Machine builders need a servo motor for main spindles, feed drives and winders. It bolts by its front flange to a gearbox or machine frame. They buy it ready to fit, and run it from a three-phase drive in their own cabinet.

The motor must hold rated torque down to standstill, because winders and presses dwell under load. Many sites have no cooling water. It stands in dust and splashed coolant. It needs a standstill brake and absolute position feedback.

Fitters lift the motor by one hook. The power cables come from the drive end. Service staff want to clean the cooling surfaces with the power cables still connected, and to change the front shaft seal without disturbing a bearing.

This is a middle-priced product: cost counts, but a failed motor stops a whole machine.

| Item | Target or limit |
|---|---|
| Yearly volume | 2,000 |
| Rating | 24 kW, 155 N m at 1,500 rpm |
| Peak torque | 340 N m |
| Top speed | 6,000 rpm |
| Drive | 400 V output, DC link up to 750 V |
| Radial load, middle of shaft end | 4 kN |
| Bearing life at that load, 1,500 rpm | at least 20,000 h |
| Holding brake | 80 N m, closes without current |
| Protection | IP65; any equipment outside the sealed body IP24 |
| Flange | Spigot and hole circle of IEC 60072 FF300: 250 j6, four 18 mm holes on a 300 mm circle |
| Shaft end | DIN 748, 42 k6 x 110 mm, keyed |
| Power cable entries | two M50 x 1.5, facing the drive end |
| Width, height | at most 300 mm, 400 mm |
| Length behind flange face | at most 1,000 mm |
| Mass | at most 200 kg |

**Design reasoning**

**What the load asks of the motor**

At 1,500 rpm, 155 N m is 155 x 157 rad/s = 24.3 kW. At an assumed 90% efficiency, about 2.7 kW becomes heat, and most of it arises at standstill too. The shaft carries 4 kN at 55 mm ahead of the flange face. The whole motor hangs from that flange: 165 kg x 9.81 x 0.36 m gives about 580 N m.

**A cage rotor for a 1:4 speed range**

A permanent-magnet rotor would be smaller. But if it needs 360 V at 1,500 rpm, it generates 4 x 360 = 1,440 V at 6,000 rpm whenever the drive trips, and the DC link allows 750 V. A cage rotor loses its field with the current, so I choose an asynchronous motor with four poles.

The rotor is 145 mm across and 400 mm long, in a 146 mm bore. The rated torque asks for a shear stress of 155 / (2π x 0.0725² x 0.4) = 12 kPa in the gap, which is moderate with forced air. Each coil has seven turns of six 1.25 mm wires, 7.4 mm² in all. At 50 A that is 6.8 A/mm².

**Getting 2.7 kW out without water**

A plain box of 300 x 400 x 1,000 mm has 1.4 m² of sides. In still air, at 10 W/m²K and 70 K, it sheds about 1 kW, so a closed motor without a fan loses. A fan on the shaft stops with the shaft. I use a separately driven axial fan at the rear. For a 20 K rise the air must flow at 2,700 / (1.2 x 1,000 x 20) = 0.11 m³/s. It passes along fins under sheet covers and leaves behind the flange.

**Finned tube between two iron shields**

A cast-iron frame is the usual answer. The aluminium housing weighs about 19 kg; the same section in iron adds about 32 kg and takes the motor to about the 200 kg limit. So the housing is an extrusion in 6063, with fins and screw ribs in one profile. It is sawn, bored and milled.

It is shrunk over the stator with 0.3 mm of interference. Aluminium outgrows steel by 216 x 11e-6 x 70 = 0.17 mm when 70 K warmer, which leaves 0.13 mm, so the heat path stays shut.

Sand-cast iron shields close the ends and suit 2,000 a year. Four M8 tie rods in 42CrMo4 clamp them at 6 kN each. Friction at the front joint carries 24 kN x 0.15 x 0.113 m = about 400 N m, above the 340 N m peak, and a dowel backs it: alone it would see 340 / 0.119 = 2.9 kN, or 100 MPa in shear. The joint would open at 24 kN x 0.113 m / 2 = 1,350 N m. The hanging moment and the rear bearing's push, 0.72 kN x 0.58 m = 420 N m, come to about 1,000 N m at worst.

The housing grows by 588 x 23e-6 x 70 = 0.95 mm. Three conical washers under each nut still have 1.2 mm of travel, so the rods are not overstretched even if they stay cold. The dowels stand in radial slots, so they only clock the shields.

**Shaft and bearings**

The bearings stand 580 mm apart, and the load overhangs the front one by 104.5 mm. The front bearing takes 4 x 684.5 / 580 = 4.7 kN, plus 0.3 kN of rotor weight. A 6311 with C = 74 kN lasts (74 / 5)³ million turns, or 36,000 h at 1,500 rpm. With the magnetic pull of an off-centre rotor I estimate 22,000 h.

This bearing locates the shaft, between a shoulder and a bore circlip in the front shield. The rear 6209 slides against a wave spring, because housing and shaft differ by about 0.5 mm in length when warm.

The shaft is C45, turned and ground. At peak torque the 37 mm circle inside the keyway sees 34 MPa. At the 42 mm step by the flange face, 30 MPa of bending from the 4 kN and 23 MPa of twist combine to 50 MPa. Tripled for the sharp corner, that is 150 MPa, and C45 endures about 200 MPa. The core is shrunk on a 66 mm seat with 0.06 mm of interference.

**A cage that casts well but conducts poorly**

Rotor and stator sheets are stamped from one strip of 0.5 mm electrical steel, the rotor's out of the stator's bore. The cage is die-cast into the rotor stack in A380. This alloy fills long, narrow bars well, but it loses about 2.5 times as much as pure aluminium at the same current. That is the design's largest thermal risk. The same die can take Al 99.7 if the heat run fails.

**Brake and encoder at the rear**

The bought 80 N m brake sits on the rear shield, whose machined face is its friction face. Its disc floats on splines, so heat movement doesn't make it drag. An encoder mounted on the brake would take up its 50 W and its dust. A die-cast brake housing therefore stands between them in the cooling air and carries the optical absolute encoder on its end wall. The encoder's spring coupling takes 1.5 mm of float either way. A die-cast cover closes encoder and board.

**Seals, and the service they allow**

A separate turned cap holds the front seal. Its four screws hold nothing else, so the seal comes out without touching the bearing. The 52 mm track runs at 16 m/s at 6,000 rpm; the PTFE lip is rated for 30 m/s. O-rings seal shields, cap, brake housing and encoder cover.

The air covers are 3 mm aluminium sheet, laser-cut and rolled. The upper one ends ahead of the terminal box's foot, and two side covers slide under the box's overhang. The lower and side covers come off with the box wired. The upper one has to lift past the cable glands, so the lifting eye and the power cables must come off first. Before release it must be split lengthwise along its top and cut clear of the eye, so that each half draws out sideways under the cables. That costs one more part and a seam, whose air leak the heat run has to include. The model still has the upper cover in one piece, not yet cut clear of the eye.

**Cables and their ways**

Three 16 mm² leads rise from the rear winding head through a rubber-lined slot to three M6 studs in a die-cast terminal box. The M50 entries are 71 mm apart, which leaves 4 mm between glands of 67 mm over corners. Brake and sensor wires end on a four-pole strip. The encoder's lead runs in its own duct to a socket behind the box, away from the power leads. The fan has its own socket on the cowl.

**Order of assembly**

1. Wind and impregnate the stator, then shrink the housing over it.
2. Cast the cage, shrink the core onto the shaft, grind and balance it.
3. Press front shield and bearings onto the shaft, then fit the cap.
4. Guide the rotor in; add rear shield, tie rods and nuts.
5. Fit brake, brake housing, encoder, board and cover.
6. Fit and wire the terminal box, then add air covers, fan cowl and lifting eye.

**Check against the brief**

| Target | Verdict |
|---|---|
| 2,000 a year | Met by the choice of processes: about 8 motors a working day suit extrusion, stamping and casting |
| 24 kW, 155 N m, also at standstill | To be tested, with the A380 cage and the real airflow |
| 340 N m peak | Shaft and joints carry it; electrically to be tested |
| 6,000 rpm | Seal speed is within its rating; bearing heat and vibration to be tested |
| Drive voltage | To be tested at rated load, and the winding's insulation against pulses from the 750 V link |
| 4 kN, 20,000 h | 36,000 h from the load alone; with magnetic pull an estimated 22,000 h, a thin margin, to be tested; the pull must first be worked out, as 20,000 h allows 6 kN in all, and a pull that adds more than 1 kN at the front bearing needs a larger one |
| Brake 80 N m | Met: rated 80 N m and closed by springs, but it is about half the rated torque; heavier hanging loads need the machine's own brake |
| IP65, IP24 | To be tested; IP65 holds only with glands in place of the shipping caps, and with sealant on the lifting eye's thread each time it goes in, since its hole reaches the stator |
| Flange, shaft end, entries | Met in size: spigot 250 mm, four 18 mm holes on 300 mm, keyed shaft end 42 x 110 mm, two M50 entries facing forward; the spigot's j6 has yet to go on its drawing; tie rods crowd the flange holes, so M16 socket screws are needed |
| 300 x 400 mm | Met: 267 mm over screw heads, 357 mm over the lid |
| 1,000 mm behind flange | Met: 880 mm |
| 200 kg | Met: 165 kg; added up piece by piece it may reach 173 kg |
| One-hook lift | Eye rated 340 kg; its 15 mm of thread in aluminium and the level hang to be tested |
| Seal change | Met: four screws free the cap, and shoulder and circlip keep the bearing |
| Cleaning with cables connected | Partly missed: the upper air cover stays on, and the fins under it can only be blown out from their ends; open until that cover is split |
| Middle price | Not costed; parts, labour and tooling must be added up before release |

design.py (build123d, millimetres) builds the pieces and their assembly, and ends with product, the parts list, where each made piece names the folder of its shop programs. Its other words: bodies: what moves as one, the first standing still; joins: how the copies of a body hold; joints: a tree, each at 0 in the pose drawn; after: joints that move first; loose: taken away before the rest moves; cables: drawn only; order: each copy with the way it comes from, and how far; show: about six seconds of the product at work; stands: false if it is held, hung or bolted down; mounted: what a wall, door or bench holds; in_place: wound, tied or threaded where it sits; carries: the load of its use; yearly: how many are made in a year; spec: the ratings, loads, sizes and flows of such a product; drives: what moves each axis; tools: tool points with their payload. Part 1 of 3:

FILE: design.py
"""Flange-mounted asynchronous servo motor, frame 130, long body: 24 kW, 155 N m, with fan, holding brake and absolute encoder."""
import functools
import math

from build123d import *


# Pieces on the motor's axis are built along their own Z, which points rearward, with Y up.
# Names that end in _AT are distances behind the flange face.
AXIS_HEIGHT = 130
LEAD_IN = 0.5  # chamfer at seats, spigots and shaft steps
PITCH = {2.5: 0.45, 3: 0.5, 4: 0.7, 5: 0.8, 6: 1.0, 8: 1.25, 12: 1.75, 16: 2.0}
FINE_PITCH = 1.5  # of cable entries, glands and the encoder's socket
CLEARANCE = {3: 3.4, 4: 4.5, 5: 5.5, 6: 6.6, 8: 9.0, 12: 13.5}

# Front shield; its face is IEC 60072 FF300
FLANGE, FLANGE_CORNERS, FLANGE_ROUND, FLANGE_T = 260, 335, 15, 18
SPIGOT_D, SPIGOT_H, SPIGOT_BORE = 250, 4, 234
MOUNT_PCD, MOUNT_D = 300, 18
SPOT_D, SPOT_DEPTH = 33, 1  # DIN 974 seats for M16 socket screws ISO 4762 on washers ISO 7089; a hexagon key clears the tie rods
RECESS_D, RECESS_AT = 228, 14
HUB_D, HUB_AT = 150, 3
WEB_T, HUB_REAR_D, HUB_END_AT = 12, 138, 74
LIP_D, ABUTMENT_D, ABUTMENT_RELIEF = 90, 107, 1.5  # the shoulder touches the bearing's outer ring only
SHIELD_NECK_D, SHIELD_RIM_D, SHIELD_ROOM_D = 244, 234, 203
SHIELD_RIB_T, SHIELD_RIB_AT = 9, 44
CAST_FILLET = 3
TIE_PCD, TIE_SINK_D, TIE_AT = 260, 9, 4
TIE_L, TIE_THREAD_FRONT, TIE_THREAD_REAR = 668, 18, 25
# Three conical washers under each nut give way when the hot housing outgrows the rods: 6 kN cold, 11 kN hot
TIE_WASHER, TIE_WASHERS, TIE_WASHER_HIGH, TIE_WASHER_FREE = (8.4, 18, 2), 3, 2.4, 2.6  # DIN 6796
DOWEL_D, DOWEL_L, DOWEL_Y, DOWEL_HOLE, DOWEL_PLAY = 6, 16, 119, 10, 0.05
DOWEL_SLOT = 0.5  # radial freedom in each shield: the dowel only clocks it, and moves outward with the warm housing

# Bearing cap and seal
CAP_D, CAP_AT, CAP_T, CAP_BORE, CAP_STEP_D, CAP_STEP = 130, 6, 12, 55, 90, 0.3
CAP_SCREW_PCD, CAP_SINK_D, CAP_SINK = 115, 11.5, 7
CAP_THREAD = 10.5  # blind, in the hub ahead of the bearing
JACK_PCD, JACK_SINK_D = 120, 8
SEAL_D, SEAL_OD, SEAL_W, SEAL_POCKET = 52, 72, 8, 9  # DIN 3760
SEAL_RAMP_D, SEAL_RAMP_L = 48.3, 5  # DIN 3760 lead-in of 20 degrees on the shaft
CAP_CORD, CAP_ORING_D, CAP_GROOVE_W, CAP_GROOVE = 2, 98, 2.7, 1.5  # O-ring under the cap
SLIP = 0.1  # play of a piloted piece, off the shaft's diameter

# Housing
HOUSING_AT, HOUSING_L = 52, 588
HOUSING_END_AT = HOUSING_AT + HOUSING_L
TUBE_D, RAW_BORE = 232, 212
REGISTER_D, REGISTER_L, REGISTER_DEPTH = 218, 10, 12
REGISTER_PLAY = 0.02  # H7/h7; shrinking the housing over the stator draws its ends in, and leaves a transition fit
RAMP_H, RAMP_L = 1, 2.5  # eases the O-ring into the register
ORING_CORD, GROOVE_W, GROOVE_DEPTH, GROOVE_FROM = 3, 4, 2.3, 3
FIN_X, FIN_T, FIN_TOP, FIN_ROOT = (25, 32, 63, 73), 3, 126.5, 1
RIB_X, RIB_W, RIB_TOP, RIB_GROOVE_W, RIB_GROOVE = 46, 15, 127, 6.6, 4
CROWN_W, CROWN_R, CROWN_TOP = 39, 60, 127.5
RIB_THREAD = 13
LEAD_SLOT_W, LEAD_SLOT_L, LEAD_SLOT_R, LEAD_SLOT_AT = 23, 40, 6, 606
GASKET_LAND, FOOT_GASKET_T, GASKET_SEAT_Y, GASKET_SEAT_W = 8, 4, 123.7, 42
GROMMET_BELOW, GROMMET_ABOVE, GROMMET_WALL, GROMMET_PLAY = 18, 9, 1.7, 0.3  # the gasket's sleeve lines the way for the leads

# Stator and rotor
STACK_L, STACK_AT = 400, 120
SHEET = 0.5
SHEETS = round(STACK_L / SHEET)
STACK_END_AT = STACK_AT + STACK_L
STATOR_D, STATOR_BORE, AIR_GAP = 216, 146, 0.5
STATOR_SHRINK = 0.3  # the housing goes on at 150 C; 70 K of warming leave 0.13, which still holds 7,000 N m
STATOR_SLOTS, SLOT_MOUTH, SLOT_LIP, SLOT_NECK_R, SLOT_FLOOR_R, SLOT_ROUND, TOOTH_W = 36, 3, 1, 75.5, 91, 2, 6.8
NOTCH, NOTCHES = (2, 5), 4  # grooves that line up the sheets and take the weld seams: depth, width
TURNS, STRANDS = 7, 6  # of each coil; a phase has its six coils in series
OUTER_GROUPS, INNER_GROUPS = (90, 210, 330), (270, 30, 150)  # the middles of the coil groups; opposite ones make a phase
PHASES = (90, 150, 210)  # the groups that U, V and W feed: the shaft turns clockwise as seen from its drive end, IEC 60034-8
COIL_START, COIL_FINISH = -55, 35  # from a group's middle: its wire starts in the outermost slot of one side, and finishes in the innermost of the other
LINER_T, LINER_CUFF, LINER_PLAY = 0.3, 5, 0.05
HEAD_FROM, HEAD_BEND, HEAD_MID, HEAD_L = 8, 29, 45, 57  # winding head, from the end of the stack
OUTER_TIER, INNER_TIER, GROUP_SPAN, LACE_T, LACE_W, LACE_LOOPS = (93, 103), (75.5, 92), 118, 0.6, 4, 18
LINK_BEHIND, LEAD_BEHIND, WAY_R = 23, 33, {"inner": 79, "outer": 101}  # links and phase leads behind the rear winding head pass each other on two radii
SEPARATOR_RISE = 4  # the phase separators stand this far beyond the outer tier
SENSOR_SIZE, SENSOR_ANGLE = (4, 12, 3), 70
ROTOR_D = STATOR_BORE - 2 * AIR_GAP
ROTOR_BORE, ROTOR_SHRINK = 66, 0.06
BARS, BAR_TOP_W, BAR_TOP_ROUND, BAR_FOOT_R, BAR_FOOT_W, BAR_ROUND, BAR_PLAY = 28, 7, 3, 51, 3, 1.2, 0.03
BRIDGE = 0.5  # iron over each bar
BAR_TOP_R = ROTOR_D / 2 - BRIDGE
SKEW = 360 / STATOR_SLOTS
END_RING_D, END_RING_BORE, END_RING_T = 144.5, 74, 7
PEGS, PEG_PCD, PEG_D, PEG_TIP_D, PEG_H = 16, 90, 6, 5, 8
WEIGHT, WEIGHT_PEGS, PEG_HEAD_D = (6.2, 14, 3), (2, 3), 8.5  # balance weights; the balancing run says how many, and on which pegs

# Bearings (bore, outside, width), circlips DIN 471 and DIN 472 (groove, thickness, groove width, back, lug)
FRONT_BEARING, FRONT_BEARING_AT = (55, 120, 29), 35  # 6311, C = 74 kN: 36,000 h at 1500 rpm with 4 kN on the shaft end
REAR_BEARING, REAR_BEARING_AT = (45, 85, 19), 620  # 6209
JOURNAL_FIT = 0.01  # k5
CIRCLIP = {55: (52, 2, 2.15, 5.4, 7.2), 45: (42.5, 1.75, 1.85, 4.7, 6.7), 30: (28.6, 1.5, 1.6, 3.5, 5), 120: (124, 4, 4.15, 9.7, 11)}
WAVE_OD, WAVE_ID, WAVE_T, WAVE_HIGH = 84.4, 73, 1, 4
WAVE_FREE = 7.5  # unloaded height: 300 N of preload at WAVE_HIGH

# Shaft; its end is DIN 748 42 k6 x 110, with a DIN 6885 key and a DIN 332 DS M16 centre
END_D, END_L = 42, 110
KEY, KEY_DEPTH, KEY_AT = (12, 8, 90), 5, -55  # width, height, length
CENTRE_THREAD, CENTRE_SINK_D = 36, 20
JOURNAL_AT, COLLAR_D, NECK_D, STEP_D, STEP_AT, TAIL_D = 29, 72, 54, 38, 645, 25
BRAKE_KEY, BRAKE_KEY_DEPTH = (8, 7, 25), 4
CONE_D, CONE_L, CONE_DEPTH, CONE_THREAD = 9.25, 10, 12, 24  # encoder cone 1:10
SLEEVE_D, SLEEVE_END, SLEEVE_GAP, SLEEVE_ROUND, SLEEVE_DRAFT, SLEEVE_DIMPLE_D = 47.5, 3, 2, 5, 0.5, 14
SLEEVE_RIBS, SLEEVE_RIB_W, SLEEVE_RIB_H = 6, 2, 0.5  # they grip the shaft with about 30 N, and let the air out

# Rear shield, brake and encoder
REAR_T, REAR_HUB_D, REAR_HUB_L, REAR_BORE = 16, 106, 22, 66
EAR_W, EAR_TOP, EAR_THREAD, TIE_LUG_W, TIE_LUG_R = 18, 128.3, 17, 34, 11
PASSAGE_D, PASSAGE_Y, BUSH_BORE, BUSH_HEAD_D = 10, 89, 7, 13
REAR_AT = HOUSING_END_AT + REAR_T
PILOT_D, PILOT_DEPTH, PILOT_L = 200, 3, 2.5  # a recess centres the brake housing; its floor is the brake's friction face
BRAKE_AT = REAR_AT - PILOT_DEPTH
BRAKE_D, BRAKE_L, BRAKE_PCD, BRAKE_SLEEVE_D, BRAKE_DISC_T, BRAKE_PLATE_T, BRAKE_GAP = 165, 66.3, 145, 13, 11, 10, 0.3
BRAKE_BORE, BRAKE_HUB_D, BRAKE_HUB_L, BRAKE_SCREWS_FROM = 30, 48, 30, 30
SPLINES, SPLINE_ROOT_D, SPLINE_W, SPLINE_PLAY = 24, 43, 3, 0.05
BRAKE_HUB_AT = BRAKE_AT - 3  # the disc floats on the hub's splines while heat moves the shield by 0.5 against the shaft
BRAKE_LEAD_D, BRAKE_LEAD_X, BRAKE_LEADS_Z, BRAKE_LEAD_OUT = 2, 1.2, (34, 38), 4
TAIL_AT = BRAKE_HUB_AT + BRAKE_HUB_L + 5
# The brake housing stands in the cooling air; its end wall carries encoder and board, and keeps the brake's heat and dust from them
BELL_BORE, BELL_L, BELL_WALL, BELL_END_T, BELL_ROUND, BELL_DRAFT, BELL_OPENING = 194, 79, 3, 5, 4, 1.2, 26
BELL_FLANGE_D, BELL_FLANGE_T, BELL_SCREW_Y, BELL_EAR_D, BELL_ORING_D = 224, 6, 106, 16, 212
DUCT_W, DUCT_TOP, DUCT_ROUND, DUCT_DRAFT, DUCT_WAY_W, DUCT_WAY_Y = 44, 128, 8, 0.7, 32, (98.5, 121.5)  # takes the encoder's cable to its socket, away from the power leads
ENCODER_SOCKET_AT, ENCODER_SOCKET_Y, ENCODER_SOCKET_D, ENCODER_SOCKET_FLATS, ENCODER_SOCKET_SEAT_D = 700, 126.8, 25, 27, 32  # M25 x 1.5
ENCODER_AT = REAR_AT + BELL_L
SHAFT_END_AT = ENCODER_AT - 1
ENCODER_D, ENCODER_L, ENCODER_PCD, ENCODER_EAR_T, ENCODER_SHAFT_D, ENCODER_SCREW_SEAT = 56, 44, 66, 1, 14, 33
BOARD, BOARD_Y, BOARD_HOLES, STANDOFF_L, STANDOFF_THREAD = (64, 30, 1.6), 47, (56, 22), 8, 6
BOARD_AT = ENCODER_AT + STANDOFF_L
PLUG_Y, PLUG_H = 6.75, 14  # the two sockets on the board
HOOD_D, HOOD_LOBE_W, HOOD_TOP, HOOD_LOBE_ROUND, HOOD_BLEND = 158, 37, 124, 7, 12  # the line of the encoder cover's O-ring
HOOD_L, HOOD_WALL, HOOD_DRAFT, HOOD_LAND, HOOD_FLANGE_T = 52, 2.5, 1.3, 3, 5
HOOD_PCD, HOOD_SCREWS, HOOD_EAR_D, HOOD_THREAD, HOOD_BOSS_D, HOOD_BOSS_L = 176, (70, 110, 220, 320), 12, 10.5, 9, 15.5

# Air covers
COVER_AT, COVER_CORNERS, COVER_ROUND, COVER_GAP = 95, 317, 28, 0.5
COVER_T = 3
COVER_L = HOUSING_END_AT - COVER_GAP - COVER_AT
COVER_SCREW_IN, COVER_REAR_SCREW_IN = 26, 30  # from a cover's ends
EYE_AT, EYE_TURN = 360, -53  # close to the centre of mass
EYE_H, EYE_RING, EYE_WIRE, EYE_COLLAR_D, EYE_COLLAR_H, EYE_SHANK = 53, 54, 12, 30, 10, 20.5  # DIN 580 M12
LOOP_D, LOOP_W, LOOP_T = 40, 2.5, 1
TAG, TAG_HOLE_D, TAG_HOLE_IN = (53, 30, 0.5), 9, 8

# Fan and cowl
COWL_L, COWL_T, COWL_SEAM = 240, 1.5, 0.2
COWL_SCREW_AT = HOUSING_END_AT + REAR_T / 2
GRILLE_T, GRILLE_AT, BAFFLE_AT, BAFFLE_BORE, WELD_GAP = 3, 874, 826, 238, 0.05
GRILLE_SLOTS_R, GRILLE_SLOT_W, GRILLE_SPOKES, GRILLE_SPOKE_W = range(50, 121, 10), 7, 8, 10
FAN_D, FAN_HUB_D, FAN_L, FAN_FOOT_D, FAN_FOOT_L, FAN_PCD, FAN_BLADES = 232, 92, 74, 76, 18, 58, 5
SOCKET_SQUARE, SOCKET_HOLES, SOCKET_T, SOCKET_BORE, SOCKET_L, SOCKET_TAIL = 26, 19.8, 3, 20, 26, 10  # M23 flange socket
FAN_BOX, FAN_BOX_ROUND, FAN_BOX_FLOOR, SOCKET_THREAD = (56, 35, 30), 4, 7, 6.5  # shuts in the socket's contacts
FAN_BOX_SCREW_X, FAN_BOX_SINK_D, FAN_BOX_SINK = 22, 8, 4.4
GLAND_D, GLAND_FLATS, GLAND_H, GLAND_THREAD, GLAND_HOLE = 12, 14, 19, 6, 20  # M12 x 1.5
CLINCH_HOLE, CLINCH_SHANK, CLINCH_D, CLINCH_H = 5.4, 0.9, 7.9, 2  # M4
FAN_SOCKET_AT, FAN_LEAD_D, FAN_TIE_Y = 858, 5, 80
RATING_PLATE, RATING_PLATE_AT = (100, 60, 0.5), 740

# Terminal box, upright, with its origin under the middle of its foot
BOX_AT, BOX_X = 567, 9
BOX_W, BOX_L, BOX_H, BOX_ROUND, BOX_DRAFT = 212, 194, 84, 12, 2.5
BOX_FLOOR, BOX_BEVEL, BOX_WALL, CORE_DRAFT = 12, 4, 4.5, 1.3
PLINTH, PLINTH_ROUND, PLINTH_Z = 168, 10, 3.5
FOOT_W, FOOT_L, FOOT_ROUND, BOX_SCREW_Y = 118, 142, 8, 52
ENTRY_D, ENTRY_X, ENTRY_Z, ENTRY_CAP_D = 50, 35.5, 46, 56  # tapped M50 x 1.5 for glands to EN 62444, up to 67 over their corners
PAD_X, PAD_Z, PAD_Y = (-79, 63), (18, 74), BOX_L / 2  # the glands' seat stands proud of the drafted wall
BARE_D, BARE_DEPTH = 13.5, 0.5  # spot faces, free of paint, that carry the earth from its screw to the housing
LID_SCREWS, LID_BOSS_D, BOX_BOSS_D, LID_THREAD = (195, 177), 17, 14, 13
CORNER_CORE_D, CORNER_SOLID = 6.8, 21
LID_GASKET_T, LID_GASKET_SET, LID_GASKET_LAND, LID_STOP_R, LID_STOP_PLAY = 3, 2, 3.3, 3.8, 0.2
SKIRT_OUT, SKIRT_H, SKIRT_LAP, SKIRT_PLAY, LID_H, LID_WALL, LID_SINK_D, LID_SINK = 3.5, 8, 4, 0.6, 19.5, 3, 10, 6
BOSS_TOP, BOSS_THREAD = 22, {2.5: 7, 5: 11, 6: 11}
TERMINALS, TERMINALS_Y, TERMINAL_WALL, TERMINAL_FIX_X = (136, 36, 10), -14, 2.5, 59
STUD_PITCH, BARRIER_H, LUG_T, LUG_L, LUG_D = 32, 24, 2, 24, 7.5
STRIP, STRIP_XY, STRIP_POLES, STRIP_POLE, STRIP_SEAT, STRIP_WIRE_Z = (16.5, 31, 13), (62, 46), 4, 8, 6.4, 3.4
STRIP_HOLE, STRIP_TUBE, STRIP_HEAD, STRIP_SCREWS = 2.7, 4.4, 4, 8.4
EARTH_XY = (-66, 40)

# The upper air cover ends ahead of the box's foot, and a side cover lies on each side of the foot: all come off with the box in place
FOOT_PLAY = 2
UPPER_COVER_L = BOX_AT - FOOT_L / 2 - FOOT_PLAY - COVER_AT
SIDE_COVER_L = COVER_L - UPPER_COVER_L - COVER_GAP
SIDE_COVER_AT = COVER_AT + COVER_L - SIDE_COVER_L / 2  # its middle
LOWER_SCREWS = (COVER_SCREW_IN, COVER_L - COVER_REAR_SCREW_IN)
UPPER_SCREWS = (COVER_SCREW_IN, UPPER_COVER_L - COVER_SCREW_IN)
SIDE_SCREWS = (COVER_REAR_SCREW_IN - SIDE_COVER_L / 2, SIDE_COVER_L / 2 - COVER_REAR_SCREW_IN)

NUT = {3: (5.5, 2.4), 6: (10, 5.2), 8: (13, 6.8)}  # ISO 4032
WASHER = {6: (6.4, 12, 1.6), 12: (13, 24, 2.5)}  # ISO 7089
LOCK_WASHER = (6.8, 11.8, 1.6)  # DIN 127 B M6, pressed flat
UP = (Align.CENTER, Align.CENTER, Align.MIN)
DOWN = (Align.CENTER, Align.CENTER, Align.MAX)


def polar(r, angle):
    return r * math.cos(math.radians(angle)), r * math.sin(math.radians(angle))


def circle_of(pcd, count, first=0):
    return [polar(pcd / 2, first + 360 * k / count) for k in range(count)]


def corners(width, length):
    return [(-width / 2, -length / 2), (width / 2, -length / 2), (width / 2, length / 2), (-width / 2, length / 2)]


def lean(height, angle):
    return height * math.tan(math.radians(angle))


def outline(points, plane=Plane.XY):
    """A closed outline through (u, v) points; a third number rounds that corner."""
    with BuildSketch() as sketch:
        Polygon(*[p[:2] for p in points], align=None)
        for u, v, radius in (p for p in points if len(p) == 3):
            fillet(sketch.vertices().sort_by_distance((u, v, 0))[0], radius)
    return plane * sketch.sketch


def half_section(points):
    """The (r, z) section of a round piece."""
    return outline(points, Plane.XZ)


def slab(width, length, radius, z, x=0):
    """A rounded rectangle at the height z."""
    with BuildSketch(Plane((x, 0, z))) as sketch:
        RectangleRounded(width, length, radius)
    return sketch.sketch


def tapped(d, depth):
    """The room of a blind tapped hole along -Z: the thread, and the drill three pitches deeper."""
    with BuildPart() as room:
        Cylinder(d / 2, depth, align=DOWN)
        Cylinder((d - PITCH[d]) / 2, depth + 3 * PITCH[d], align=DOWN)
    return room.part


def flange_outline():
    with BuildSketch() as sketch:
        Rectangle(FLANGE, FLANGE)
        Rectangle(FLANGE_CORNERS, FLANGE_CORNERS, rotation=45, mode=Mode.INTERSECT)
        fillet(sketch.vertices(), FLANGE_ROUND)
    return sketch.sketch


def body_outline(inset=0.0):
    """The rounded octagon of covers and cowl."""
    with BuildSketch() as sketch:
        Rectangle(FLANGE - 2 * inset, FLANGE - 2 * inset)
        Rectangle(COVER_CORNERS - 2 * inset, COVER_CORNERS - 2 * inset, rotation=45, mode=Mode.INTERSECT)
        fillet(sketch.vertices(), COVER_ROUND - inset)
    return sketch.sketch


def crown(top):
    """The arched rib in the middle of a side."""
    with BuildSketch() as sketch:
        with Locations((0, top - CROWN_R)):
            Circle(CROWN_R)
        with Locations((0, RAW_BORE / 2 - 2)):
            Rectangle(CROWN_W, CROWN_R, align=(Align.CENTER, Align.MIN), mode=Mode.INTERSECT)
    return sketch.sketch


def shield_bosses_and_ribs(length):
    """The front shield's four arched bosses, which run on into the housing's ribs, and the four ribs that stiffen its web."""
    with BuildPart() as one:
        boss = Plane.XY.offset(FLANGE_T - 1) * crown(CROWN_TOP + 1)
        extrude(boss, amount=length - FLANGE_T + 1, dir=(0, 0, 1), taper=1.5)
        with BuildSketch(Plane.XY.offset(RECESS_AT + WEB_T - 1)):
            with Locations((0, (HUB_REAR_D + SHIELD_ROOM_D) / 4)):
                Rectangle(SHIELD_RIB_T, (SHIELD_ROOM_D - HUB_REAR_D) / 2 + 4)
        extrude(amount=SHIELD_RIB_AT - RECESS_AT - WEB_T + 1, taper=2.5)
    with BuildPart() as four:
        with PolarLocations(0, 4):
            add(one.part)
    return four.part


def register_profile(face, way):
    """(r, z) points of a shield's spigot with its O-ring groove, from the face that meets the housing."""
    r = (REGISTER_D - REGISTER_PLAY) / 2
    floor = REGISTER_D / 2 - GROOVE_DEPTH
    steps = [(r, 0), (r, GROOVE_FROM), (floor, GROOVE_FROM), (floor, GROOVE_FROM + GROOVE_W), (r, GROOVE_FROM + GROOVE_W),
             (r, REGISTER_L - LEAD_IN), (r - LEAD_IN, REGISTER_L), (SHIELD_ROOM_D / 2, REGISTER_L)]
    return [(radius, face + way * z) for radius, z in steps]


def dowel_slot():
    with BuildSketch() as slot:
        with Locations((0, DOWEL_Y)):
            SlotCenterToCenter(DOWEL_SLOT, DOWEL_D + DOWEL_PLAY, rotation=90)
    return slot.sketch


def make_front_shield():
    seat, web, floor = FRONT_BEARING[1] / 2, RECESS_AT + WEB_T, CAP_AT + CAP_T
    clip, (groove, _, width, *_) = FRONT_BEARING_AT + FRONT_BEARING[2], CIRCLIP[FRONT_BEARING[1]]
    with BuildPart() as shield:
        extrude(flange_outline(), amount=FLANGE_T)
        Cylinder(SHIELD_NECK_D / 2, 2 * FLANGE_T, mode=Mode.SUBTRACT)
        revolve(half_section([
            (LIP_D / 2, floor), (CAP_D / 2, floor), (CAP_D / 2, HUB_AT + LEAD_IN), (CAP_D / 2 + LEAD_IN, HUB_AT), (HUB_D / 2, HUB_AT),
            (HUB_D / 2 + 1, RECESS_AT, CAST_FILLET), (RECESS_D / 2 - 1, RECESS_AT, CAST_FILLET), (RECESS_D / 2, HUB_AT), (SPIGOT_BORE / 2, HUB_AT),
            (SPIGOT_BORE / 2, LEAD_IN - SPIGOT_H), (SPIGOT_BORE / 2 + LEAD_IN, -SPIGOT_H), (SPIGOT_D / 2 - LEAD_IN, -SPIGOT_H), (SPIGOT_D / 2, LEAD_IN - SPIGOT_H),
            (SPIGOT_D / 2, FLANGE_T), (SHIELD_NECK_D / 2, FLANGE_T, CAST_FILLET), (SHIELD_RIM_D / 2, HOUSING_AT), *register_profile(HOUSING_AT, 1),
            (SHIELD_ROOM_D / 2 - 1.5, web, CAST_FILLET), (HUB_REAR_D / 2 + 1.5, web, CAST_FILLET), (HUB_REAR_D / 2, HUB_END_AT),
            (seat + LEAD_IN, HUB_END_AT), (seat, HUB_END_AT - LEAD_IN), (seat, clip + width), (groove / 2, clip + width), (groove / 2, clip), (seat, clip),
            (seat, FRONT_BEARING_AT), (ABUTMENT_D / 2, FRONT_BEARING_AT), (ABUTMENT_D / 2, FRONT_BEARING_AT - ABUTMENT_RELIEF), (LIP_D / 2, FRONT_BEARING_AT - ABUTMENT_RELIEF)]))
        add(shield_bosses_and_ribs(HOUSING_AT))
        extrude(Plane.XY.offset(HOUSING_AT) * dowel_slot(), amount=-DOWEL_HOLE, mode=Mode.SUBTRACT)
        with Locations((0, 0, FLANGE_T)):
            with Locations(*circle_of(MOUNT_PCD, 4, 45)):
                CounterBoreHole(MOUNT_D / 2, SPOT_D / 2, SPOT_DEPTH)
        with BuildSketch(Plane.XY.offset(floor)):
            Circle((CAP_ORING_D + CAP_GROOVE_W) / 2)
            Circle((CAP_ORING_D - CAP_GROOVE_W) / 2, mode=Mode.SUBTRACT)
        extrude(amount=CAP_GROOVE, mode=Mode.SUBTRACT)
        with Locations(Plane.YX.offset(-floor)):
            with Locations(*circle_of(CAP_SCREW_PCD, 4, 45)):
                add(tapped(6, CAP_THREAD), mode=Mode.SUBTRACT)
        with Locations(Plane.YX):
            with Locations(*circle_of(MOUNT_PCD, 4, 45)):
                CounterSinkHole(MOUNT_D / 2, MOUNT_D / 2 + LEAD_IN, counter_sink_angle=90)
            with Locations(*circle_of(TIE_PCD, 4, 45)):
                CounterSinkHole(8 / 2, TIE_SINK_D / 2, counter_sink_angle=90)
    return shield.part


def make_bearing_cap():
    r = (CAP_D - SLIP) / 2
    with BuildPart() as cap:
        revolve(half_section([
            (CAP_BORE / 2, CAP_STEP), (CAP_STEP_D / 2 - 3 * CAP_STEP, CAP_STEP), (CAP_STEP_D / 2, 0), (r - LEAD_IN, 0), (r, LEAD_IN), (r, CAP_T - LEAD_IN), (r - LEAD_IN, CAP_T),
            (SEAL_OD / 2 + LEAD_IN, CAP_T), (SEAL_OD / 2, CAP_T - 1), (SEAL_OD / 2, CAP_T - SEAL_POCKET), (CAP_BORE / 2, CAP_T - SEAL_POCKET)]))
        with Locations(Rotation(0, 180, 0)):
            with Locations(*circle_of(CAP_SCREW_PCD, 4, 45)):
                CounterBoreHole(CLEARANCE[6] / 2, CAP_SINK_D / 2, CAP_SINK)
            with Locations(*circle_of(JACK_PCD, 3, 90)):  # M6, to jack the cap off
                CounterSinkHole(6 / 2, JACK_SINK_D / 2, counter_sink_angle=90)
    return cap.part


@functools.cache
def housing_section():
    """The extruded profile: on each side an arched rib, two grooved ribs for screws, and eight fins."""
    foot = max(FIN_X) - FIN_T
    with BuildSketch() as side:
        add(crown(CROWN_TOP))
        with Locations((0, RIB_TOP)):
            Rectangle(CROWN_W, FIN_T, align=(Align.CENTER, Align.MIN), mode=Mode.SUBTRACT)
        with Locations(*[(way * x, (foot + FIN_TOP) / 2) for x in FIN_X for way in (-1, 1)]):
            SlotOverall(FIN_TOP - foot, FIN_T, rotation=90)
        with Locations((-RIB_X, RIB_TOP), (RIB_X, RIB_TOP)):
            RectangleRounded(RIB_W, RIB_TOP - foot, FIN_ROOT, align=(Align.CENTER, Align.MAX))
            Rectangle(RIB_GROOVE_W, 2 * RIB_GROOVE, mode=Mode.SUBTRACT)
    with BuildSketch() as section:
        Circle(TUBE_D / 2, align=Align.CENTER)
        with PolarLocations(0, 4):
            add(side.sketch)
        Circle(RAW_BORE / 2, mode=Mode.SUBTRACT)
        fillet([v for v in section.vertices() if abs(math.hypot(v.X, v.Y) - TUBE_D / 2) < 0.01], FIN_ROOT)
    return section.sketch


def top_screws():
    """(x, distance behind the flange) of the M6 holes in the housing's top ribs: air cover, then terminal box."""
    return [(x, at) for at in (COVER_AT + COVER_SCREW_IN, BOX_AT - BOX_SCREW_Y, BOX_AT + BOX_SCREW_Y) for x in (-RIB_X, RIB_X)]


def side_screws():
    """(side, y, distance behind the flange) of the M6 holes in the housing's side ribs."""
    places = [*[(RIB_X, COVER_AT + z) for z in UPPER_SCREWS], *[(RIB_X, SIDE_COVER_AT + z) for z in SIDE_SCREWS], *[(-RIB_X, COVER_AT + z) for z in LOWER_SCREWS]]
    return [(side, y, at) for side in (-1, 1) for y, at in places]


def make_housing():
    register, shoulder = REGISTER_D / 2, STACK_AT - HOUSING_AT
    with BuildPart() as housing:
        extrude(housing_section(), amount=HOUSING_L)
        revolve(half_section([
            (0, 0), (register + RAMP_H, 0), (register, RAMP_L), (register, REGISTER_DEPTH), (RAW_BORE / 2 - 1, REGISTER_DEPTH), (RAW_BORE / 2 - 1, shoulder), (STATOR_D / 2, shoulder),
            (STATOR_D / 2, HOUSING_L - REGISTER_DEPTH - 3), (register, HOUSING_L - REGISTER_DEPTH), (register, HOUSING_L - RAMP_L), (register + RAMP_H, HOUSING_L), (0, HOUSING_L)]), mode=Mode.SUBTRACT)
        with BuildSketch(Plane((0, GASKET_SEAT_Y, LEAD_SLOT_AT - HOUSING_AT), (1, 0, 0), (0, 1, 0))):  # seat for the foot gasket
            RectangleRounded(GASKET_SEAT_W, LEAD_SLOT_L + 2 * GASKET_LAND + 2, LEAD_SLOT_R)
        extrude(amount=RIB_GROOVE, mode=Mode.SUBTRACT)
        with BuildSketch(Plane((0, RIB_TOP, LEAD_SLOT_AT - HOUSING_AT), (1, 0, 0), (0, 1, 0))):  # way for the leads
            RectangleRounded(LEAD_SLOT_W, LEAD_SLOT_L, LEAD_SLOT_R)
        extrude(amount=RAW_BORE / 2 - RIB_TOP, mode=Mode.SUBTRACT)
        with Locations(Plane((0, RIB_TOP, EYE_AT - HOUSING_AT), z_dir=(0, 1, 0))):
            Cylinder(12 / 2, RIB_TOP - RAW_BORE / 2, align=DOWN, mode=Mode.SUBTRACT)
        with Locations(*[Plane((x, RIB_TOP - RIB_GROOVE, at - HOUSING_AT), z_dir=(0, 1, 0)) for x, at in top_screws()],
                       *[Plane((side * (RIB_TOP - RIB_GROOVE), y, at - HOUSING_AT), z_dir=(side, 0, 0)) for side, y, at in side_screws()]):
            add(tapped(6, RIB_THREAD), mode=Mode.SUBTRACT)
        with Locations((0, DOWEL_Y, 0), (0, DOWEL_Y, HOUSING_L)):
            Cylinder(DOWEL_D / 2, 2 * DOWEL_HOLE, mode=Mode.SUBTRACT)
    return housing.part


def slot_half_width(r):
    """Half a stator slot's width at the radius r, between parallel teeth."""
    return lean(r, 180 / STATOR_SLOTS) - TOOTH_W / 2


def stator_slot(half, inset=0.0):
    """A slot on +X: its flank runs through the (r, half width) points, and on to a floor that is half an ellipse."""
    knee = SLOT_FLOOR_R - SLOT_ROUND
    flank = [*half, (knee, slot_half_width(knee) - inset)]
    with BuildSketch() as slot:
        with BuildLine():
            Polyline(*flank[::-1], *[(r, -y) for r, y in flank])
            EllipticalCenterArc((knee, 0), SLOT_ROUND - inset, flank[-1][1], start_angle=-90, arc_size=180)
        make_face()
    return slot.sketch


def slot_room(inset):
    """A stator slot without its mouth, smaller by inset."""
    return stator_slot([(SLOT_NECK_R + inset, slot_half_width(SLOT_NECK_R + inset) - inset)], inset)


def punched_slot():
    lip = STATOR_BORE / 2 + SLOT_LIP
    return stator_slot([(lip - 2 * SLOT_LIP, SLOT_MOUTH / 2), (lip, SLOT_MOUTH / 2), (SLOT_NECK_R, slot_half_width(SLOT_NECK_R))])


def punched_notch():
    with BuildSketch() as notch:
        with Locations((STATOR_D / 2, 0)):
            Trapezoid(NOTCH[1] + 2 * NOTCH[0], 2 * NOTCH[0], 45, rotation=90)
    return notch.sketch


def make_stator_sheet():
    slot, notch = punched_slot(), punched_notch()
    with BuildPart() as sheet:
        with BuildSketch():
            Circle((STATOR_D + STATOR_SHRINK) / 2)
            Ellipse(STATOR_BORE / 2, STATOR_BORE / 2, mode=Mode.SUBTRACT)
            with PolarLocations(0, STATOR_SLOTS, 180 / STATOR_SLOTS):
                add(slot, mode=Mode.SUBTRACT)
            with PolarLocations(0, NOTCHES, 45):
                add(notch, mode=Mode.SUBTRACT)
        extrude(amount=SHEET)
    return sheet.part


def make_slot_insulation():
    """36 liners, closed by their wedges, and the two end collars."""
    outside, inside = slot_room(LINER_PLAY), slot_room(LINER_PLAY + LINER_T)
    with BuildPart() as insulation:
        with BuildSketch(Plane.XY.offset(-LINER_T), Plane.XY.offset(STACK_L)):
            Circle(SLOT_FLOOR_R + 2)
            Circle(SLOT_NECK_R - 1, mode=Mode.SUBTRACT)
        extrude(amount=LINER_T)
        for room, mode in ((outside, Mode.ADD), (inside, Mode.SUBTRACT)):
            with BuildSketch(Plane.XY.offset(-LINER_CUFF)):
                with PolarLocations(0, STATOR_SLOTS, 180 / STATOR_SLOTS):
                    add(room)
            extrude(amount=STACK_L + 2 * LINER_CUFF, mode=mode)
    return insulation.part


def coil_sides(reach):
    """The sides of three concentric coils, in six slots about +X; they stand reach beyond the stack."""
    bundle, step = slot_room(LINER_PLAY + LINER_T), 360 / STATOR_SLOTS
    with BuildSketch(Plane.XY.offset(-reach)) as sides:
        for middle in (-45, 45):
            with PolarLocations(0, 3, middle - step, 3 * step):
                add(bundle)
    return sides.sketch


def head_section(radii, near, far, angle):
    """Sections through a bundle in both winding heads, at an angle from +X."""
    with BuildSketch(Plane.XZ.rotated((0, 0, angle))) as sections:
        with Locations((sum(radii) / 2, -(near + far) / 2), (sum(radii) / 2, STACK_L + (near + far) / 2)):
            RectangleRounded(radii[1] - radii[0], far - near, 4)
    return sections.sketch


def make_outer_coil_group():
    with BuildPart() as group:
        extrude(coil_sides(HEAD_BEND - 6), amount=STACK_L + 2 * (HEAD_BEND - 6), dir=(0, 0, 1))
        for start in (1 - GROUP_SPAN / 2, 32):  # the coils bend outward
            revolve(head_section((INNER_TIER[0], OUTER_TIER[1] - 1), HEAD_FROM + 1, HEAD_BEND, start), revolution_arc=GROUP_SPAN / 2 - 33)
        revolve(head_section(OUTER_TIER, HEAD_FROM, HEAD_MID, -GROUP_SPAN / 2), revolution_arc=GROUP_SPAN)
    return group.part


def make_inner_coil_group():
    with BuildPart() as group:
        extrude(coil_sides(HEAD_MID), amount=STACK_L + 2 * HEAD_MID, dir=(0, 0, 1))
        revolve(head_section(INNER_TIER, HEAD_BEND + 2, HEAD_L, -GROUP_SPAN / 2), revolution_arc=GROUP_SPAN)
    return group.part


def make_phase_separator():
    """The paper between the coil groups of one winding head, from the end of the stack: a stepped collar between the tiers, and a leaf at each end of each group."""
    half, inner, outer, foot, top = LINER_T / 2, INNER_TIER[0], OUTER_TIER[1], HEAD_FROM + 1, HEAD_MID + SEPARATOR_RISE
    wall, shelf = OUTER_TIER[0] - half - LINER_PLAY, HEAD_BEND + 1
    under_outer = half_section([(wall - half, foot), (wall + half, foot), (wall + half, top), (wall - half, top)])
    over_bends = half_section([(inner, shelf - half), (wall + half, shelf - half), (wall + half, top), (wall - half, top), (wall - half, shelf + half), (inner, shelf + half)])
    beside_bend = half_section([(inner + 1.5, foot), (wall, foot), (wall, shelf), (inner + 1.5, shelf)])
    between_outer = half_section([(inner + 0.5, LINER_CUFF), (outer, LINER_CUFF), (outer, HEAD_MID), (wall, HEAD_MID), (wall, shelf), (inner + 0.5, shelf)])
    between_inner = half_section([(inner, LINER_CUFF), (wall, LINER_CUFF), (wall, HEAD_L), (inner, HEAD_L)])
    with BuildPart() as paper:
        for start in (0, 120, 240):
            revolve(over_bends.rotate(Axis.Z, start), revolution_arc=60)
            revolve(under_outer.rotate(Axis.Z, start + 60), revolution_arc=60)
        for start in (0, 120, 240):
            for leaf, angle in ((beside_bend, 0), (between_outer, 30), (beside_bend, 60), (between_inner, 90)):
                extrude(leaf.rotate(Axis.Z, start + angle), amount=half, both=True)
    return paper.part


def lace_path(out):
    inner, outer = INNER_TIER[0] - out, OUTER_TIER[1] + out
    return half_section([(inner, HEAD_FROM - out, 3 + out), (outer, HEAD_FROM - out, 3 + out), (outer, HEAD_MID + out, 3 + out), (INNER_TIER[1] + out, HEAD_L + out, 3 + out), (inner, HEAD_L + out, 3 + out)])


def make_lacing():
    with BuildPart() as loop:
        extrude(lace_path(LACE_T + LINER_PLAY), amount=LACE_W / 2, both=True)
        extrude(lace_path(LINER_PLAY), amount=LACE_W / 2, both=True, mode=Mode.SUBTRACT)
    with BuildPart() as lacing:
        with PolarLocations(0, LACE_LOOPS):
            add(loop.part)
        with BuildSketch(Plane.XY.offset(HEAD_MID)):  # the tape runs on from stitch to stitch
            Circle(INNER_TIER[0] - LACE_T / 2)
            Circle(INNER_TIER[0] - 1.5 * LACE_T, mode=Mode.SUBTRACT)
        extrude(amount=LACE_W)
    return lacing.part


def make_temperature_sensor():
    with BuildPart() as sensor:
        Box(*SENSOR_SIZE, align=UP)
        fillet(sensor.edges().filter_by(Axis.Z), 1)
    return sensor.part


def bar_points(play=0.0):
    """The tapered section of a rotor slot on +X."""
    half = [(BAR_FOOT_R + play, BAR_FOOT_W / 2 - play, BAR_ROUND - play), (BAR_TOP_R - play, BAR_TOP_W / 2 - play, BAR_TOP_ROUND - play)]
    return [(x, -y, radius) for x, y, radius in half] + half[::-1]


def make_rotor_sheet():
    slot = outline(bar_points())
    with BuildPart() as sheet:
        with BuildSketch():
            Circle(ROTOR_D / 2)
            Circle(ROTOR_BORE / 2, mode=Mode.SUBTRACT)
            with PolarLocations(0, BARS):
                add(slot, mode=Mode.SUBTRACT)
        extrude(amount=SHEET)
    return sheet.part


def skewed_bar():
    """One bar of the cage; it reaches 1 into each end ring."""
    start = Plane.XY.offset(-1).rotated((0, 0, -SKEW / STACK_L)) * outline(bar_points(BAR_PLAY))
    return Solid.extrude_linear_with_rotation(start.face(), (0, 0, -1), (0, 0, STACK_L + 2), SKEW * (STACK_L + 2) / STACK_L)


def end_ring():
    """An end ring of the cage, with its balancing pegs."""
    with BuildPart() as ring:
        revolve(half_section([(END_RING_BORE / 2, 0), (END_RING_D / 2, 0), (END_RING_D / 2 - 1, END_RING_T, 2), (END_RING_BORE / 2 + 1, END_RING_T, 2)]))
        with Locations((0, 0, END_RING_T)):
            with PolarLocations(PEG_PCD / 2, PEGS, 90):
                Cone(PEG_D / 2, PEG_TIP_D / 2, PEG_H, align=UP)
    return ring.part


@functools.cache
def cage_casting():
    bar, ring = skewed_bar(), end_ring()
    with BuildPart() as cage:
        with Locations(Rotation(0, 180, 0), Location((0, 0, STACK_L))):
            add(ring)
        with PolarLocations(0, BARS):
            add(bar)
    return cage.part


def weight_places():
    """Where the balance weights lie on the two end rings."""
    pegs = circle_of(PEG_PCD, PEGS, 90)
    return [end * Location((*pegs[k], END_RING_T)) for end in (Rotation(0, 180, 0), Location((0, 0, STACK_L))) for k in WEIGHT_PEGS]


def make_cage():
    """The pegs that carry a balance weight are peened over it."""
    free, neck = PEG_H - WEIGHT[2], PEG_D - (PEG_D - PEG_TIP_D) * WEIGHT[2] / PEG_H
    head = free * (neck ** 2 + neck * PEG_TIP_D + PEG_TIP_D ** 2) / 3 / PEG_HEAD_D ** 2
    with BuildPart() as cage:
        add(cage_casting())
        with Locations(*[place * Location((0, 0, WEIGHT[2])) for place in weight_places()]):
            Cylinder(PEG_D / 2, PEG_H, align=UP, mode=Mode.SUBTRACT)
            Cylinder(PEG_HEAD_D / 2, head, align=UP)
    return cage.part


def shaft_steps():
    """(diameter, from, to) of the shaft's lengths, front to rear."""
    front_end = FRONT_BEARING_AT + FRONT_BEARING[2]
    return [(END_D + JOURNAL_FIT, -END_L, 0), (SEAL_D, 0, JOURNAL_AT), (FRONT_BEARING[0] + JOURNAL_FIT, JOURNAL_AT, front_end), (COLLAR_D, front_end, STACK_AT),
            (ROTOR_BORE + ROTOR_SHRINK, STACK_AT, STACK_END_AT), (NECK_D, STACK_END_AT, REAR_BEARING_AT), (REAR_BEARING[0] + JOURNAL_FIT, REAR_BEARING_AT, STEP_AT),
            (STEP_D, STEP_AT, BRAKE_HUB_AT), (BRAKE_BORE, BRAKE_HUB_AT, TAIL_AT), (TAIL_D, TAIL_AT, SHAFT_END_AT)]


def shaft_grooves():
    """(shaft diameter, front flank) of the three circlip grooves."""
    return [(55, FRONT_BEARING_AT - CIRCLIP[55][2]), (45, REAR_BEARING_AT + REAR_BEARING[2]), (30, BRAKE_HUB_AT + BRAKE_HUB_L)]


def shaft_keyways():
    """(key, middle, radius of the floor) of the two keyways, which face down."""
    return [(KEY, KEY_AT, END_D / 2 - KEY_DEPTH), (BRAKE_KEY, BRAKE_HUB_AT + BRAKE_HUB_L / 2, BRAKE_BORE / 2 - BRAKE_KEY_DEPTH)]


def shaft_profile():
    """(r, z) along the shaft, with a lead-in on each outside corner."""
    steps, points = shaft_steps(), []
    for k, (d, start, end) in enumerate(steps):
        rises, falls = k == 0 or steps[k - 1][0] < d, k == len(steps) - 1 or steps[k + 1][0] < d
        foot, length = (SEAL_RAMP_D / 2, SEAL_RAMP_L) if d == SEAL_D else (d / 2 - LEAD_IN, LEAD_IN)
        points += [(foot, start), (d / 2, start + length)] if rises else [(d / 2, start)]
        points += [(d / 2, end - LEAD_IN), (d / 2 - LEAD_IN, end)] if falls else [(d / 2, end)]
    return points


def make_shaft():
    with BuildPart() as shaft:
        revolve(half_section([(0, -END_L), *shaft_profile(), (0, SHAFT_END_AT)]))
        for d, start in shaft_grooves():
            groove, _, width, *_ = CIRCLIP[d]
            revolve(half_section([(groove / 2, start), (d, start), (d, start + width), (groove / 2, start + width)]), mode=Mode.SUBTRACT)
        for (width, height, length), middle, floor in shaft_keyways():
            with BuildSketch(Plane((0, -floor, middle), (0, 0, 1), (0, -1, 0))):
                SlotOverall(length, width)
            extrude(amount=height, mode=Mode.SUBTRACT)
        with Locations(Plane.YX.offset(END_L)):
            add(tapped(16, CENTRE_THREAD), mode=Mode.SUBTRACT)
            CounterSinkHole(16 / 2, CENTRE_SINK_D / 2, CENTRE_THREAD, 60)
        with Locations((0, 0, SHAFT_END_AT)):
            add(tapped(5, CONE_THREAD), mode=Mode.SUBTRACT)
            Cone((CONE_D - CONE_DEPTH / 10) / 2, CONE_D / 2, CONE_DEPTH, align=DOWN, mode=Mode.SUBTRACT)
    return shaft.part


def sleeve_solid(inside):
    """The shipping sleeve's outer body, or the room in it; a channel underneath covers the key."""
    mouth, wall = END_L - SLEEVE_GAP, (SLEEVE_D - END_D) / 2
    less = wall * inside
    r, end, nose = SLEEVE_D / 2 - less, 0 if inside else -SLEEVE_END, END_L + KEY_AT - KEY[2] / 2 - wall - 0.5 + less
    dimple = [(0, end)] if inside else [(0, end + 0.6), (SLEEVE_DIMPLE_D / 2 - 2, end + 0.6), (SLEEVE_DIMPLE_D / 2, end)]
    with BuildPart() as solid:
        revolve(half_section([*dimple, (r, end, 0.5 if inside else SLEEVE_ROUND), (r + lean(mouth - end, SLEEVE_DRAFT) * inside, mouth), (0, mouth)]))
        with BuildSketch(Plane.XY.offset(nose)):
            with Locations((0, -END_D / 2 + KEY_DEPTH - KEY[1] / 2)):
                RectangleRounded(KEY[0] + 0.6 + 2 * (wall - less), KEY[1] + 0.6 + 2 * (wall - less), 0.5 + wall - less)
        extrude(amount=mouth - nose, taper=-SLEEVE_DRAFT)
    return solid.part


def make_shipping_sleeve():
    crest, length = END_D / 2 - SLEEVE_RIB_H, END_L - SLEEVE_GAP - SLEEVE_ROUND
    rib = half_section([(crest, -1), (END_D / 2 + 1.5, -1), (END_D / 2 + 1.5, length + 2), (crest + lean(length, SLEEVE_DRAFT), length)])
    with BuildPart() as sleeve:
        add(sleeve_solid(False))
        add(sleeve_solid(True), mode=Mode.SUBTRACT)
        for k in range(SLEEVE_RIBS):
            extrude(rib.rotate(Axis.Z, 360 * k / SLEEVE_RIBS), amount=SLEEVE_RIB_W / 2, both=True)
    return sleeve.part


def make_tie_rod():
    with BuildPart() as rod:
        Cylinder(8 / 2, TIE_L, align=UP)
        chamfer(rod.edges().filter_by(GeomType.CIRCLE), LEAD_IN)
    return rod.part

def rear_shield_outline(stock=0.0):
    """A disc with eight ears for the cowl, four lugs for the tie rods and one for the dowel; the air passes between them."""
    with BuildSketch() as sketch:
        Circle(TUBE_D / 2)
        with GridLocations(2 * RIB_X, 1, 2, 1):
            Rectangle(EAR_W, 2 * (EAR_TOP + stock))
        with GridLocations(1, 2 * RIB_X, 1, 2):
            Rectangle(2 * (EAR_TOP + stock), EAR_W)
        for angle in (45, 135):
            RectangleRounded(TIE_PCD + 2 * TIE_LUG_R, TIE_LUG_W, TIE_LUG_R, rotation=angle)
        RectangleRounded(EAR_W, RIB_TOP, CAST_FILLET, align=(Align.CENTER, Align.MIN))
        fillet([v for v in sketch.vertices() if abs(math.hypot(v.X, v.Y) - TUBE_D / 2) < 0.01 and abs(v.Y) > 1], CAST_FILLET)
    return sketch.sketch


def bell_screws():
    return corners(2 * RIB_X, 2 * BELL_SCREW_Y)


def make_rear_shield():
    seat, floor = REAR_BEARING[1] / 2, REAR_BEARING_AT + REAR_BEARING[2] + WAVE_HIGH - HOUSING_END_AT
    with BuildPart() as shield:
        extrude(rear_shield_outline(), amount=REAR_T)
        revolve(half_section([(0, 1), (REGISTER_D / 2, 1), (REGISTER_D / 2, 0), *register_profile(0, -1), (SHIELD_ROOM_D / 2 - 0.5, 0, CAST_FILLET),
                              (REAR_HUB_D / 2 + 1, 0, CAST_FILLET), (REAR_HUB_D / 2, -REAR_HUB_L), (0, -REAR_HUB_L)]))
        revolve(half_section([(0, -REAR_HUB_L), (seat + LEAD_IN, -REAR_HUB_L), (seat, LEAD_IN - REAR_HUB_L), (seat, floor), (REAR_BORE / 2, floor), (REAR_BORE / 2, REAR_T - PILOT_DEPTH),
                              (PILOT_D / 2, REAR_T - PILOT_DEPTH), (PILOT_D / 2, REAR_T - LEAD_IN), (PILOT_D / 2 + LEAD_IN, REAR_T), (0, REAR_T)]), mode=Mode.SUBTRACT)
        with Locations(*circle_of(TIE_PCD, 4, 45)):
            Hole(CLEARANCE[8] / 2)
        with Locations(*circle_of(BRAKE_PCD, 3, BRAKE_SCREWS_FROM)):
            Hole(8 / 2)
        with Locations(*bell_screws()):
            Hole(6 / 2)
        with Locations((0, PASSAGE_Y)):
            Hole(PASSAGE_D / 2)
        extrude(dowel_slot(), amount=REAR_T, mode=Mode.SUBTRACT)
        with Locations(*[Plane((side * EAR_TOP, y, REAR_T / 2), z_dir=(side, 0, 0)) for side in (-1, 1) for y in (-RIB_X, RIB_X)]):
            add(tapped(6, EAR_THREAD), mode=Mode.SUBTRACT)
    return shield.part


def board_holes():
    return [(x, BOARD_Y + y) for x, y in corners(*BOARD_HOLES)]


def hood_screws():
    return [polar(HOOD_PCD / 2, angle) for angle in HOOD_SCREWS]


def bell_casting(stock=0.0):
    """The brake housing as it leaves the die, with stock on its flange, spigot and end."""
    inner, outer, end, ceiling, groove = BELL_BORE / 2, BELL_BORE / 2 + BELL_WALL, BELL_L + stock, BELL_L - BELL_END_T, BELL_ORING_D / 2
    spigot, nose, opening, shoulder = (PILOT_D - SLIP) / 2 + stock, -PILOT_L - stock, BELL_OPENING / 2 - stock, outer - lean(BELL_L - BELL_FLANGE_T, BELL_DRAFT)
    with BuildPart() as body:
        with BuildSketch(Plane.XY.offset(-stock)) as flange:
            Circle(BELL_FLANGE_D / 2)
            with Locations(*bell_screws()):
                Circle(BELL_EAR_D / 2)
            fillet([v for v in flange.vertices() if abs(math.hypot(v.X, v.Y) - BELL_FLANGE_D / 2) < 0.01 and abs(v.Y) > 1], CAST_FILLET)
        extrude(amount=BELL_FLANGE_T + stock, taper=3)
        revolve(half_section([(0, nose), (spigot - LEAD_IN, nose), (spigot, nose + LEAD_IN), (spigot + stock / 4, -stock), (outer + 3, -stock), (outer + 3, BELL_FLANGE_T),
                              (outer, BELL_FLANGE_T, 2), (shoulder, BELL_L, BELL_ROUND), (0, BELL_L)]))
        Cylinder(shoulder - BELL_ROUND, end, align=UP)
        with BuildSketch(Plane.XY.offset(-stock)):
            RectangleRounded(DUCT_W + 2 * lean(stock, DUCT_DRAFT), DUCT_TOP + lean(stock, DUCT_DRAFT), DUCT_ROUND, align=(Align.CENTER, Align.MIN))
        extrude(amount=end + stock, taper=DUCT_DRAFT)
    with BuildPart() as room:
        revolve(half_section([(0, nose), (inner + lean(-nose, BELL_DRAFT), nose), (inner - lean(ceiling, BELL_DRAFT), ceiling, 2), (opening, ceiling), (opening - stock / 2, end), (0, end)]))
        with BuildSketch(Plane.XY.offset(BELL_L - HOOD_BOSS_L)):  # bosses for the encoder cover's screws, tied to the wall
            for angle in HOOD_SCREWS:
                with Locations(polar(HOOD_PCD / 2, angle)):
                    Circle(HOOD_BOSS_D / 2)
                    Rectangle(outer - HOOD_PCD / 2, BELL_WALL, rotation=angle, align=(Align.MIN, Align.CENTER))
        extrude(amount=HOOD_BOSS_L, taper=-2, mode=Mode.SUBTRACT)
    with BuildPart() as bell:
        add(body.part)
        add(room.part, mode=Mode.SUBTRACT)
        with BuildSketch(Plane.XY.offset(BELL_FLANGE_T)):
            with Locations((0, sum(DUCT_WAY_Y) / 2)):
                narrow = 2 * lean(BELL_L - BELL_FLANGE_T, BELL_DRAFT)
                RectangleRounded(DUCT_WAY_W - narrow, DUCT_WAY_Y[1] - DUCT_WAY_Y[0] - narrow, 3)
        extrude(amount=end - BELL_FLANGE_T, taper=-BELL_DRAFT, mode=Mode.SUBTRACT)
        revolve(half_section([(groove - GROOVE_W / 2 - 0.2 - stock / 10, -stock), (groove + GROOVE_W / 2 + 0.2 + stock / 10, -stock), (groove + GROOVE_W / 2, GROOVE_DEPTH), (groove - GROOVE_W / 2, GROOVE_DEPTH)]), mode=Mode.SUBTRACT)
        with Locations(*[(x, y, BELL_FLANGE_T) for x, y in bell_screws()]):
            Cone(CLEARANCE[6] / 2 + lean(BELL_FLANGE_T + stock, 3.5), CLEARANCE[6] / 2, BELL_FLANGE_T + stock, align=DOWN, mode=Mode.SUBTRACT)
    return bell.part


def make_brake_housing():
    with BuildPart() as bell:
        add(bell_casting())
        with Locations(*[(x, y, BELL_L) for x, y in hood_screws()]):
            add(tapped(5, HOOD_THREAD), mode=Mode.SUBTRACT)
        with Locations(*[(x, y, BELL_L) for x, y in circle_of(ENCODER_PCD, 2) + board_holes()]):
            Cylinder(3 / 2, BELL_END_T, align=DOWN, mode=Mode.SUBTRACT)
        with Locations(Plane((0, ENCODER_SOCKET_Y, ENCODER_SOCKET_AT - REAR_AT), z_dir=(0, 1, 0))):
            Cylinder(ENCODER_SOCKET_SEAT_D / 2, 2, align=UP, mode=Mode.SUBTRACT)
            Cylinder(ENCODER_SOCKET_D / 2, ENCODER_SOCKET_Y - sum(DUCT_WAY_Y) / 2, align=DOWN, mode=Mode.SUBTRACT)
    return bell.part


def make_encoder_board():
    with BuildPart() as board:
        extrude(slab(*BOARD[:2], 3, 0), amount=BOARD[2])
        with Locations(*corners(*BOARD_HOLES)):
            Hole(3.2 / 2)
    return board.part


def hood_outline(out, z=0):
    """A circle round encoder and board, with a lobe over the cable duct; it lies out beyond the line of the O-ring."""
    r = HOOD_D / 2 + out
    with BuildSketch(Plane.XY.offset(z)) as sketch:
        Circle(r, align=Align.CENTER)
        RectangleRounded(HOOD_LOBE_W + 2 * out, HOOD_TOP + out, HOOD_LOBE_ROUND + out, align=(Align.CENTER, Align.MIN))
        fillet([v for v in sketch.vertices() if abs(math.hypot(v.X, v.Y) - r) < 0.01 and v.Y > 1], HOOD_BLEND - out)
    return sketch.sketch


def hood_solid(inside):
    less = HOOD_WALL * inside
    with BuildPart() as solid:
        extrude(hood_outline(-less - 0.5), amount=HOOD_L - less, taper=HOOD_DRAFT)
        fillet(solid.edges().group_by(Axis.Z)[-1], 4 - less)
    return solid.part


def make_encoder_cover():
    land = hood_outline(HOOD_LAND)
    with BuildPart() as cover:
        extrude(land, amount=HOOD_FLANGE_T, taper=2)
        with Locations(*hood_screws()):
            Cone(HOOD_EAR_D / 2 + 1, HOOD_EAR_D / 2 + 0.8, HOOD_FLANGE_T, align=UP)
        add(hood_solid(False))
        add(hood_solid(True), mode=Mode.SUBTRACT)
        add(hood_groove(), mode=Mode.SUBTRACT)
        with Locations(*hood_screws()):
            Cone(CLEARANCE[5] / 2 + 0.3, CLEARANCE[5] / 2, HOOD_FLANGE_T, align=UP, mode=Mode.SUBTRACT)
    return cover.part


def hood_groove():
    half = CAP_GROOVE_W / 2 + 0.1
    with BuildPart() as groove:
        extrude(hood_outline(half), amount=CAP_GROOVE, taper=7)
        extrude(hood_outline(0.2 - half, CAP_GROOVE), amount=-CAP_GROOVE, taper=7, mode=Mode.SUBTRACT)
    return groove.part


def air_cover_blank(length, screws, start=0):
    """The half shell that all air covers start from, with its side holes."""
    with BuildPart() as cover:
        with BuildSketch(Plane.XY.offset(start)):
            add(body_outline())
            add(body_outline(COVER_T), mode=Mode.SUBTRACT)
            with Locations((0, COVER_GAP / 2)):
                Rectangle(2 * FLANGE, FLANGE, align=(Align.CENTER, Align.MAX), mode=Mode.SUBTRACT)
        extrude(amount=length)
        with Locations(*[Plane((0, RIB_X, z), z_dir=(1, 0, 0)) for z in screws]):
            Hole(CLEARANCE[6] / 2)
    return cover.part


def make_lower_air_cover():
    with BuildPart() as cover:
        add(air_cover_blank(COVER_L, LOWER_SCREWS))
    return cover.part


def make_upper_air_cover():
    with BuildPart() as cover:
        add(air_cover_blank(UPPER_COVER_L, UPPER_SCREWS))
        with BuildSketch(Plane.XZ.offset(-FLANGE / 2)):
            with Locations((0, EYE_AT - COVER_AT)):
                Circle(CLEARANCE[12] / 2)
            with Locations(*[(x, COVER_SCREW_IN) for x in (-RIB_X, RIB_X)]):
                Circle(CLEARANCE[6] / 2)
        extrude(amount=COVER_T, mode=Mode.SUBTRACT)
    return cover.part


def make_side_air_cover():
    """Built about the middle of its length; turned end for end, it fits the other side."""
    with BuildPart() as cover:
        add(air_cover_blank(SIDE_COVER_L, SIDE_SCREWS, -SIDE_COVER_L / 2))
        split(bisect_by=Plane.YZ.offset(FOOT_W / 2 + FOOT_PLAY))
    return cover.part


def cowl_top_cuts():
    """The holes for the fan box, and the slot in which the cowl slides over the encoder's socket; Y runs from the cowl's front edge."""
    with BuildSketch() as cuts:
        SlotCenterToCenter(2 * (ENCODER_SOCKET_AT - HOUSING_END_AT), ENCODER_SOCKET_SEAT_D + 2, rotation=90)
        with Locations((0, FAN_SOCKET_AT - HOUSING_END_AT)):
            Circle(GLAND_HOLE / 2)
            with GridLocations(2 * FAN_BOX_SCREW_X, 1, 2, 1):
                Circle(CLINCH_HOLE / 2)
    return cuts.sketch


def make_fan_cowl():
    cuts = Plane.XZ.offset(-FLANGE / 2) * cowl_top_cuts()
    with BuildPart() as cowl:
        with BuildSketch():
            add(body_outline())
            add(body_outline(COWL_T), mode=Mode.SUBTRACT)
            Rectangle(COWL_SEAM, FLANGE, align=(Align.CENTER, Align.MAX), mode=Mode.SUBTRACT)  # welded seam
        extrude(amount=COWL_L)
        with Locations(*[Plane((0, y, COWL_SCREW_AT - HOUSING_END_AT), z_dir=(1, 0, 0)) for y in (-RIB_X, RIB_X)]):
            Hole(CLEARANCE[6] / 2)
        extrude(cuts, amount=COWL_T, dir=(0, -1, 0), mode=Mode.SUBTRACT)
    return cowl.part


def make_fan_baffle():
    with BuildPart() as baffle:
        extrude(body_outline(COWL_T + WELD_GAP), amount=COWL_T)
        Hole(BAFFLE_BORE / 2)
    return baffle.part


def make_fan_grille():
    with BuildPart() as grille:
        with BuildSketch():
            add(body_outline(COWL_T + WELD_GAP))
            for r in GRILLE_SLOTS_R:
                spare = math.degrees((GRILLE_SPOKE_W + GRILLE_SLOT_W) / 2 / r)
                with BuildLine(mode=Mode.PRIVATE) as middle:
                    CenterArc((0, 0), r, spare, 360 / GRILLE_SPOKES - 2 * spare)
                with PolarLocations(0, GRILLE_SPOKES):
                    SlotArc(middle.edge(), GRILLE_SLOT_W, mode=Mode.SUBTRACT)
        extrude(amount=GRILLE_T)
        with Locations(*circle_of(FAN_PCD, 4, 45)):
            Hole(CLEARANCE[4] / 2)
    return grille.part
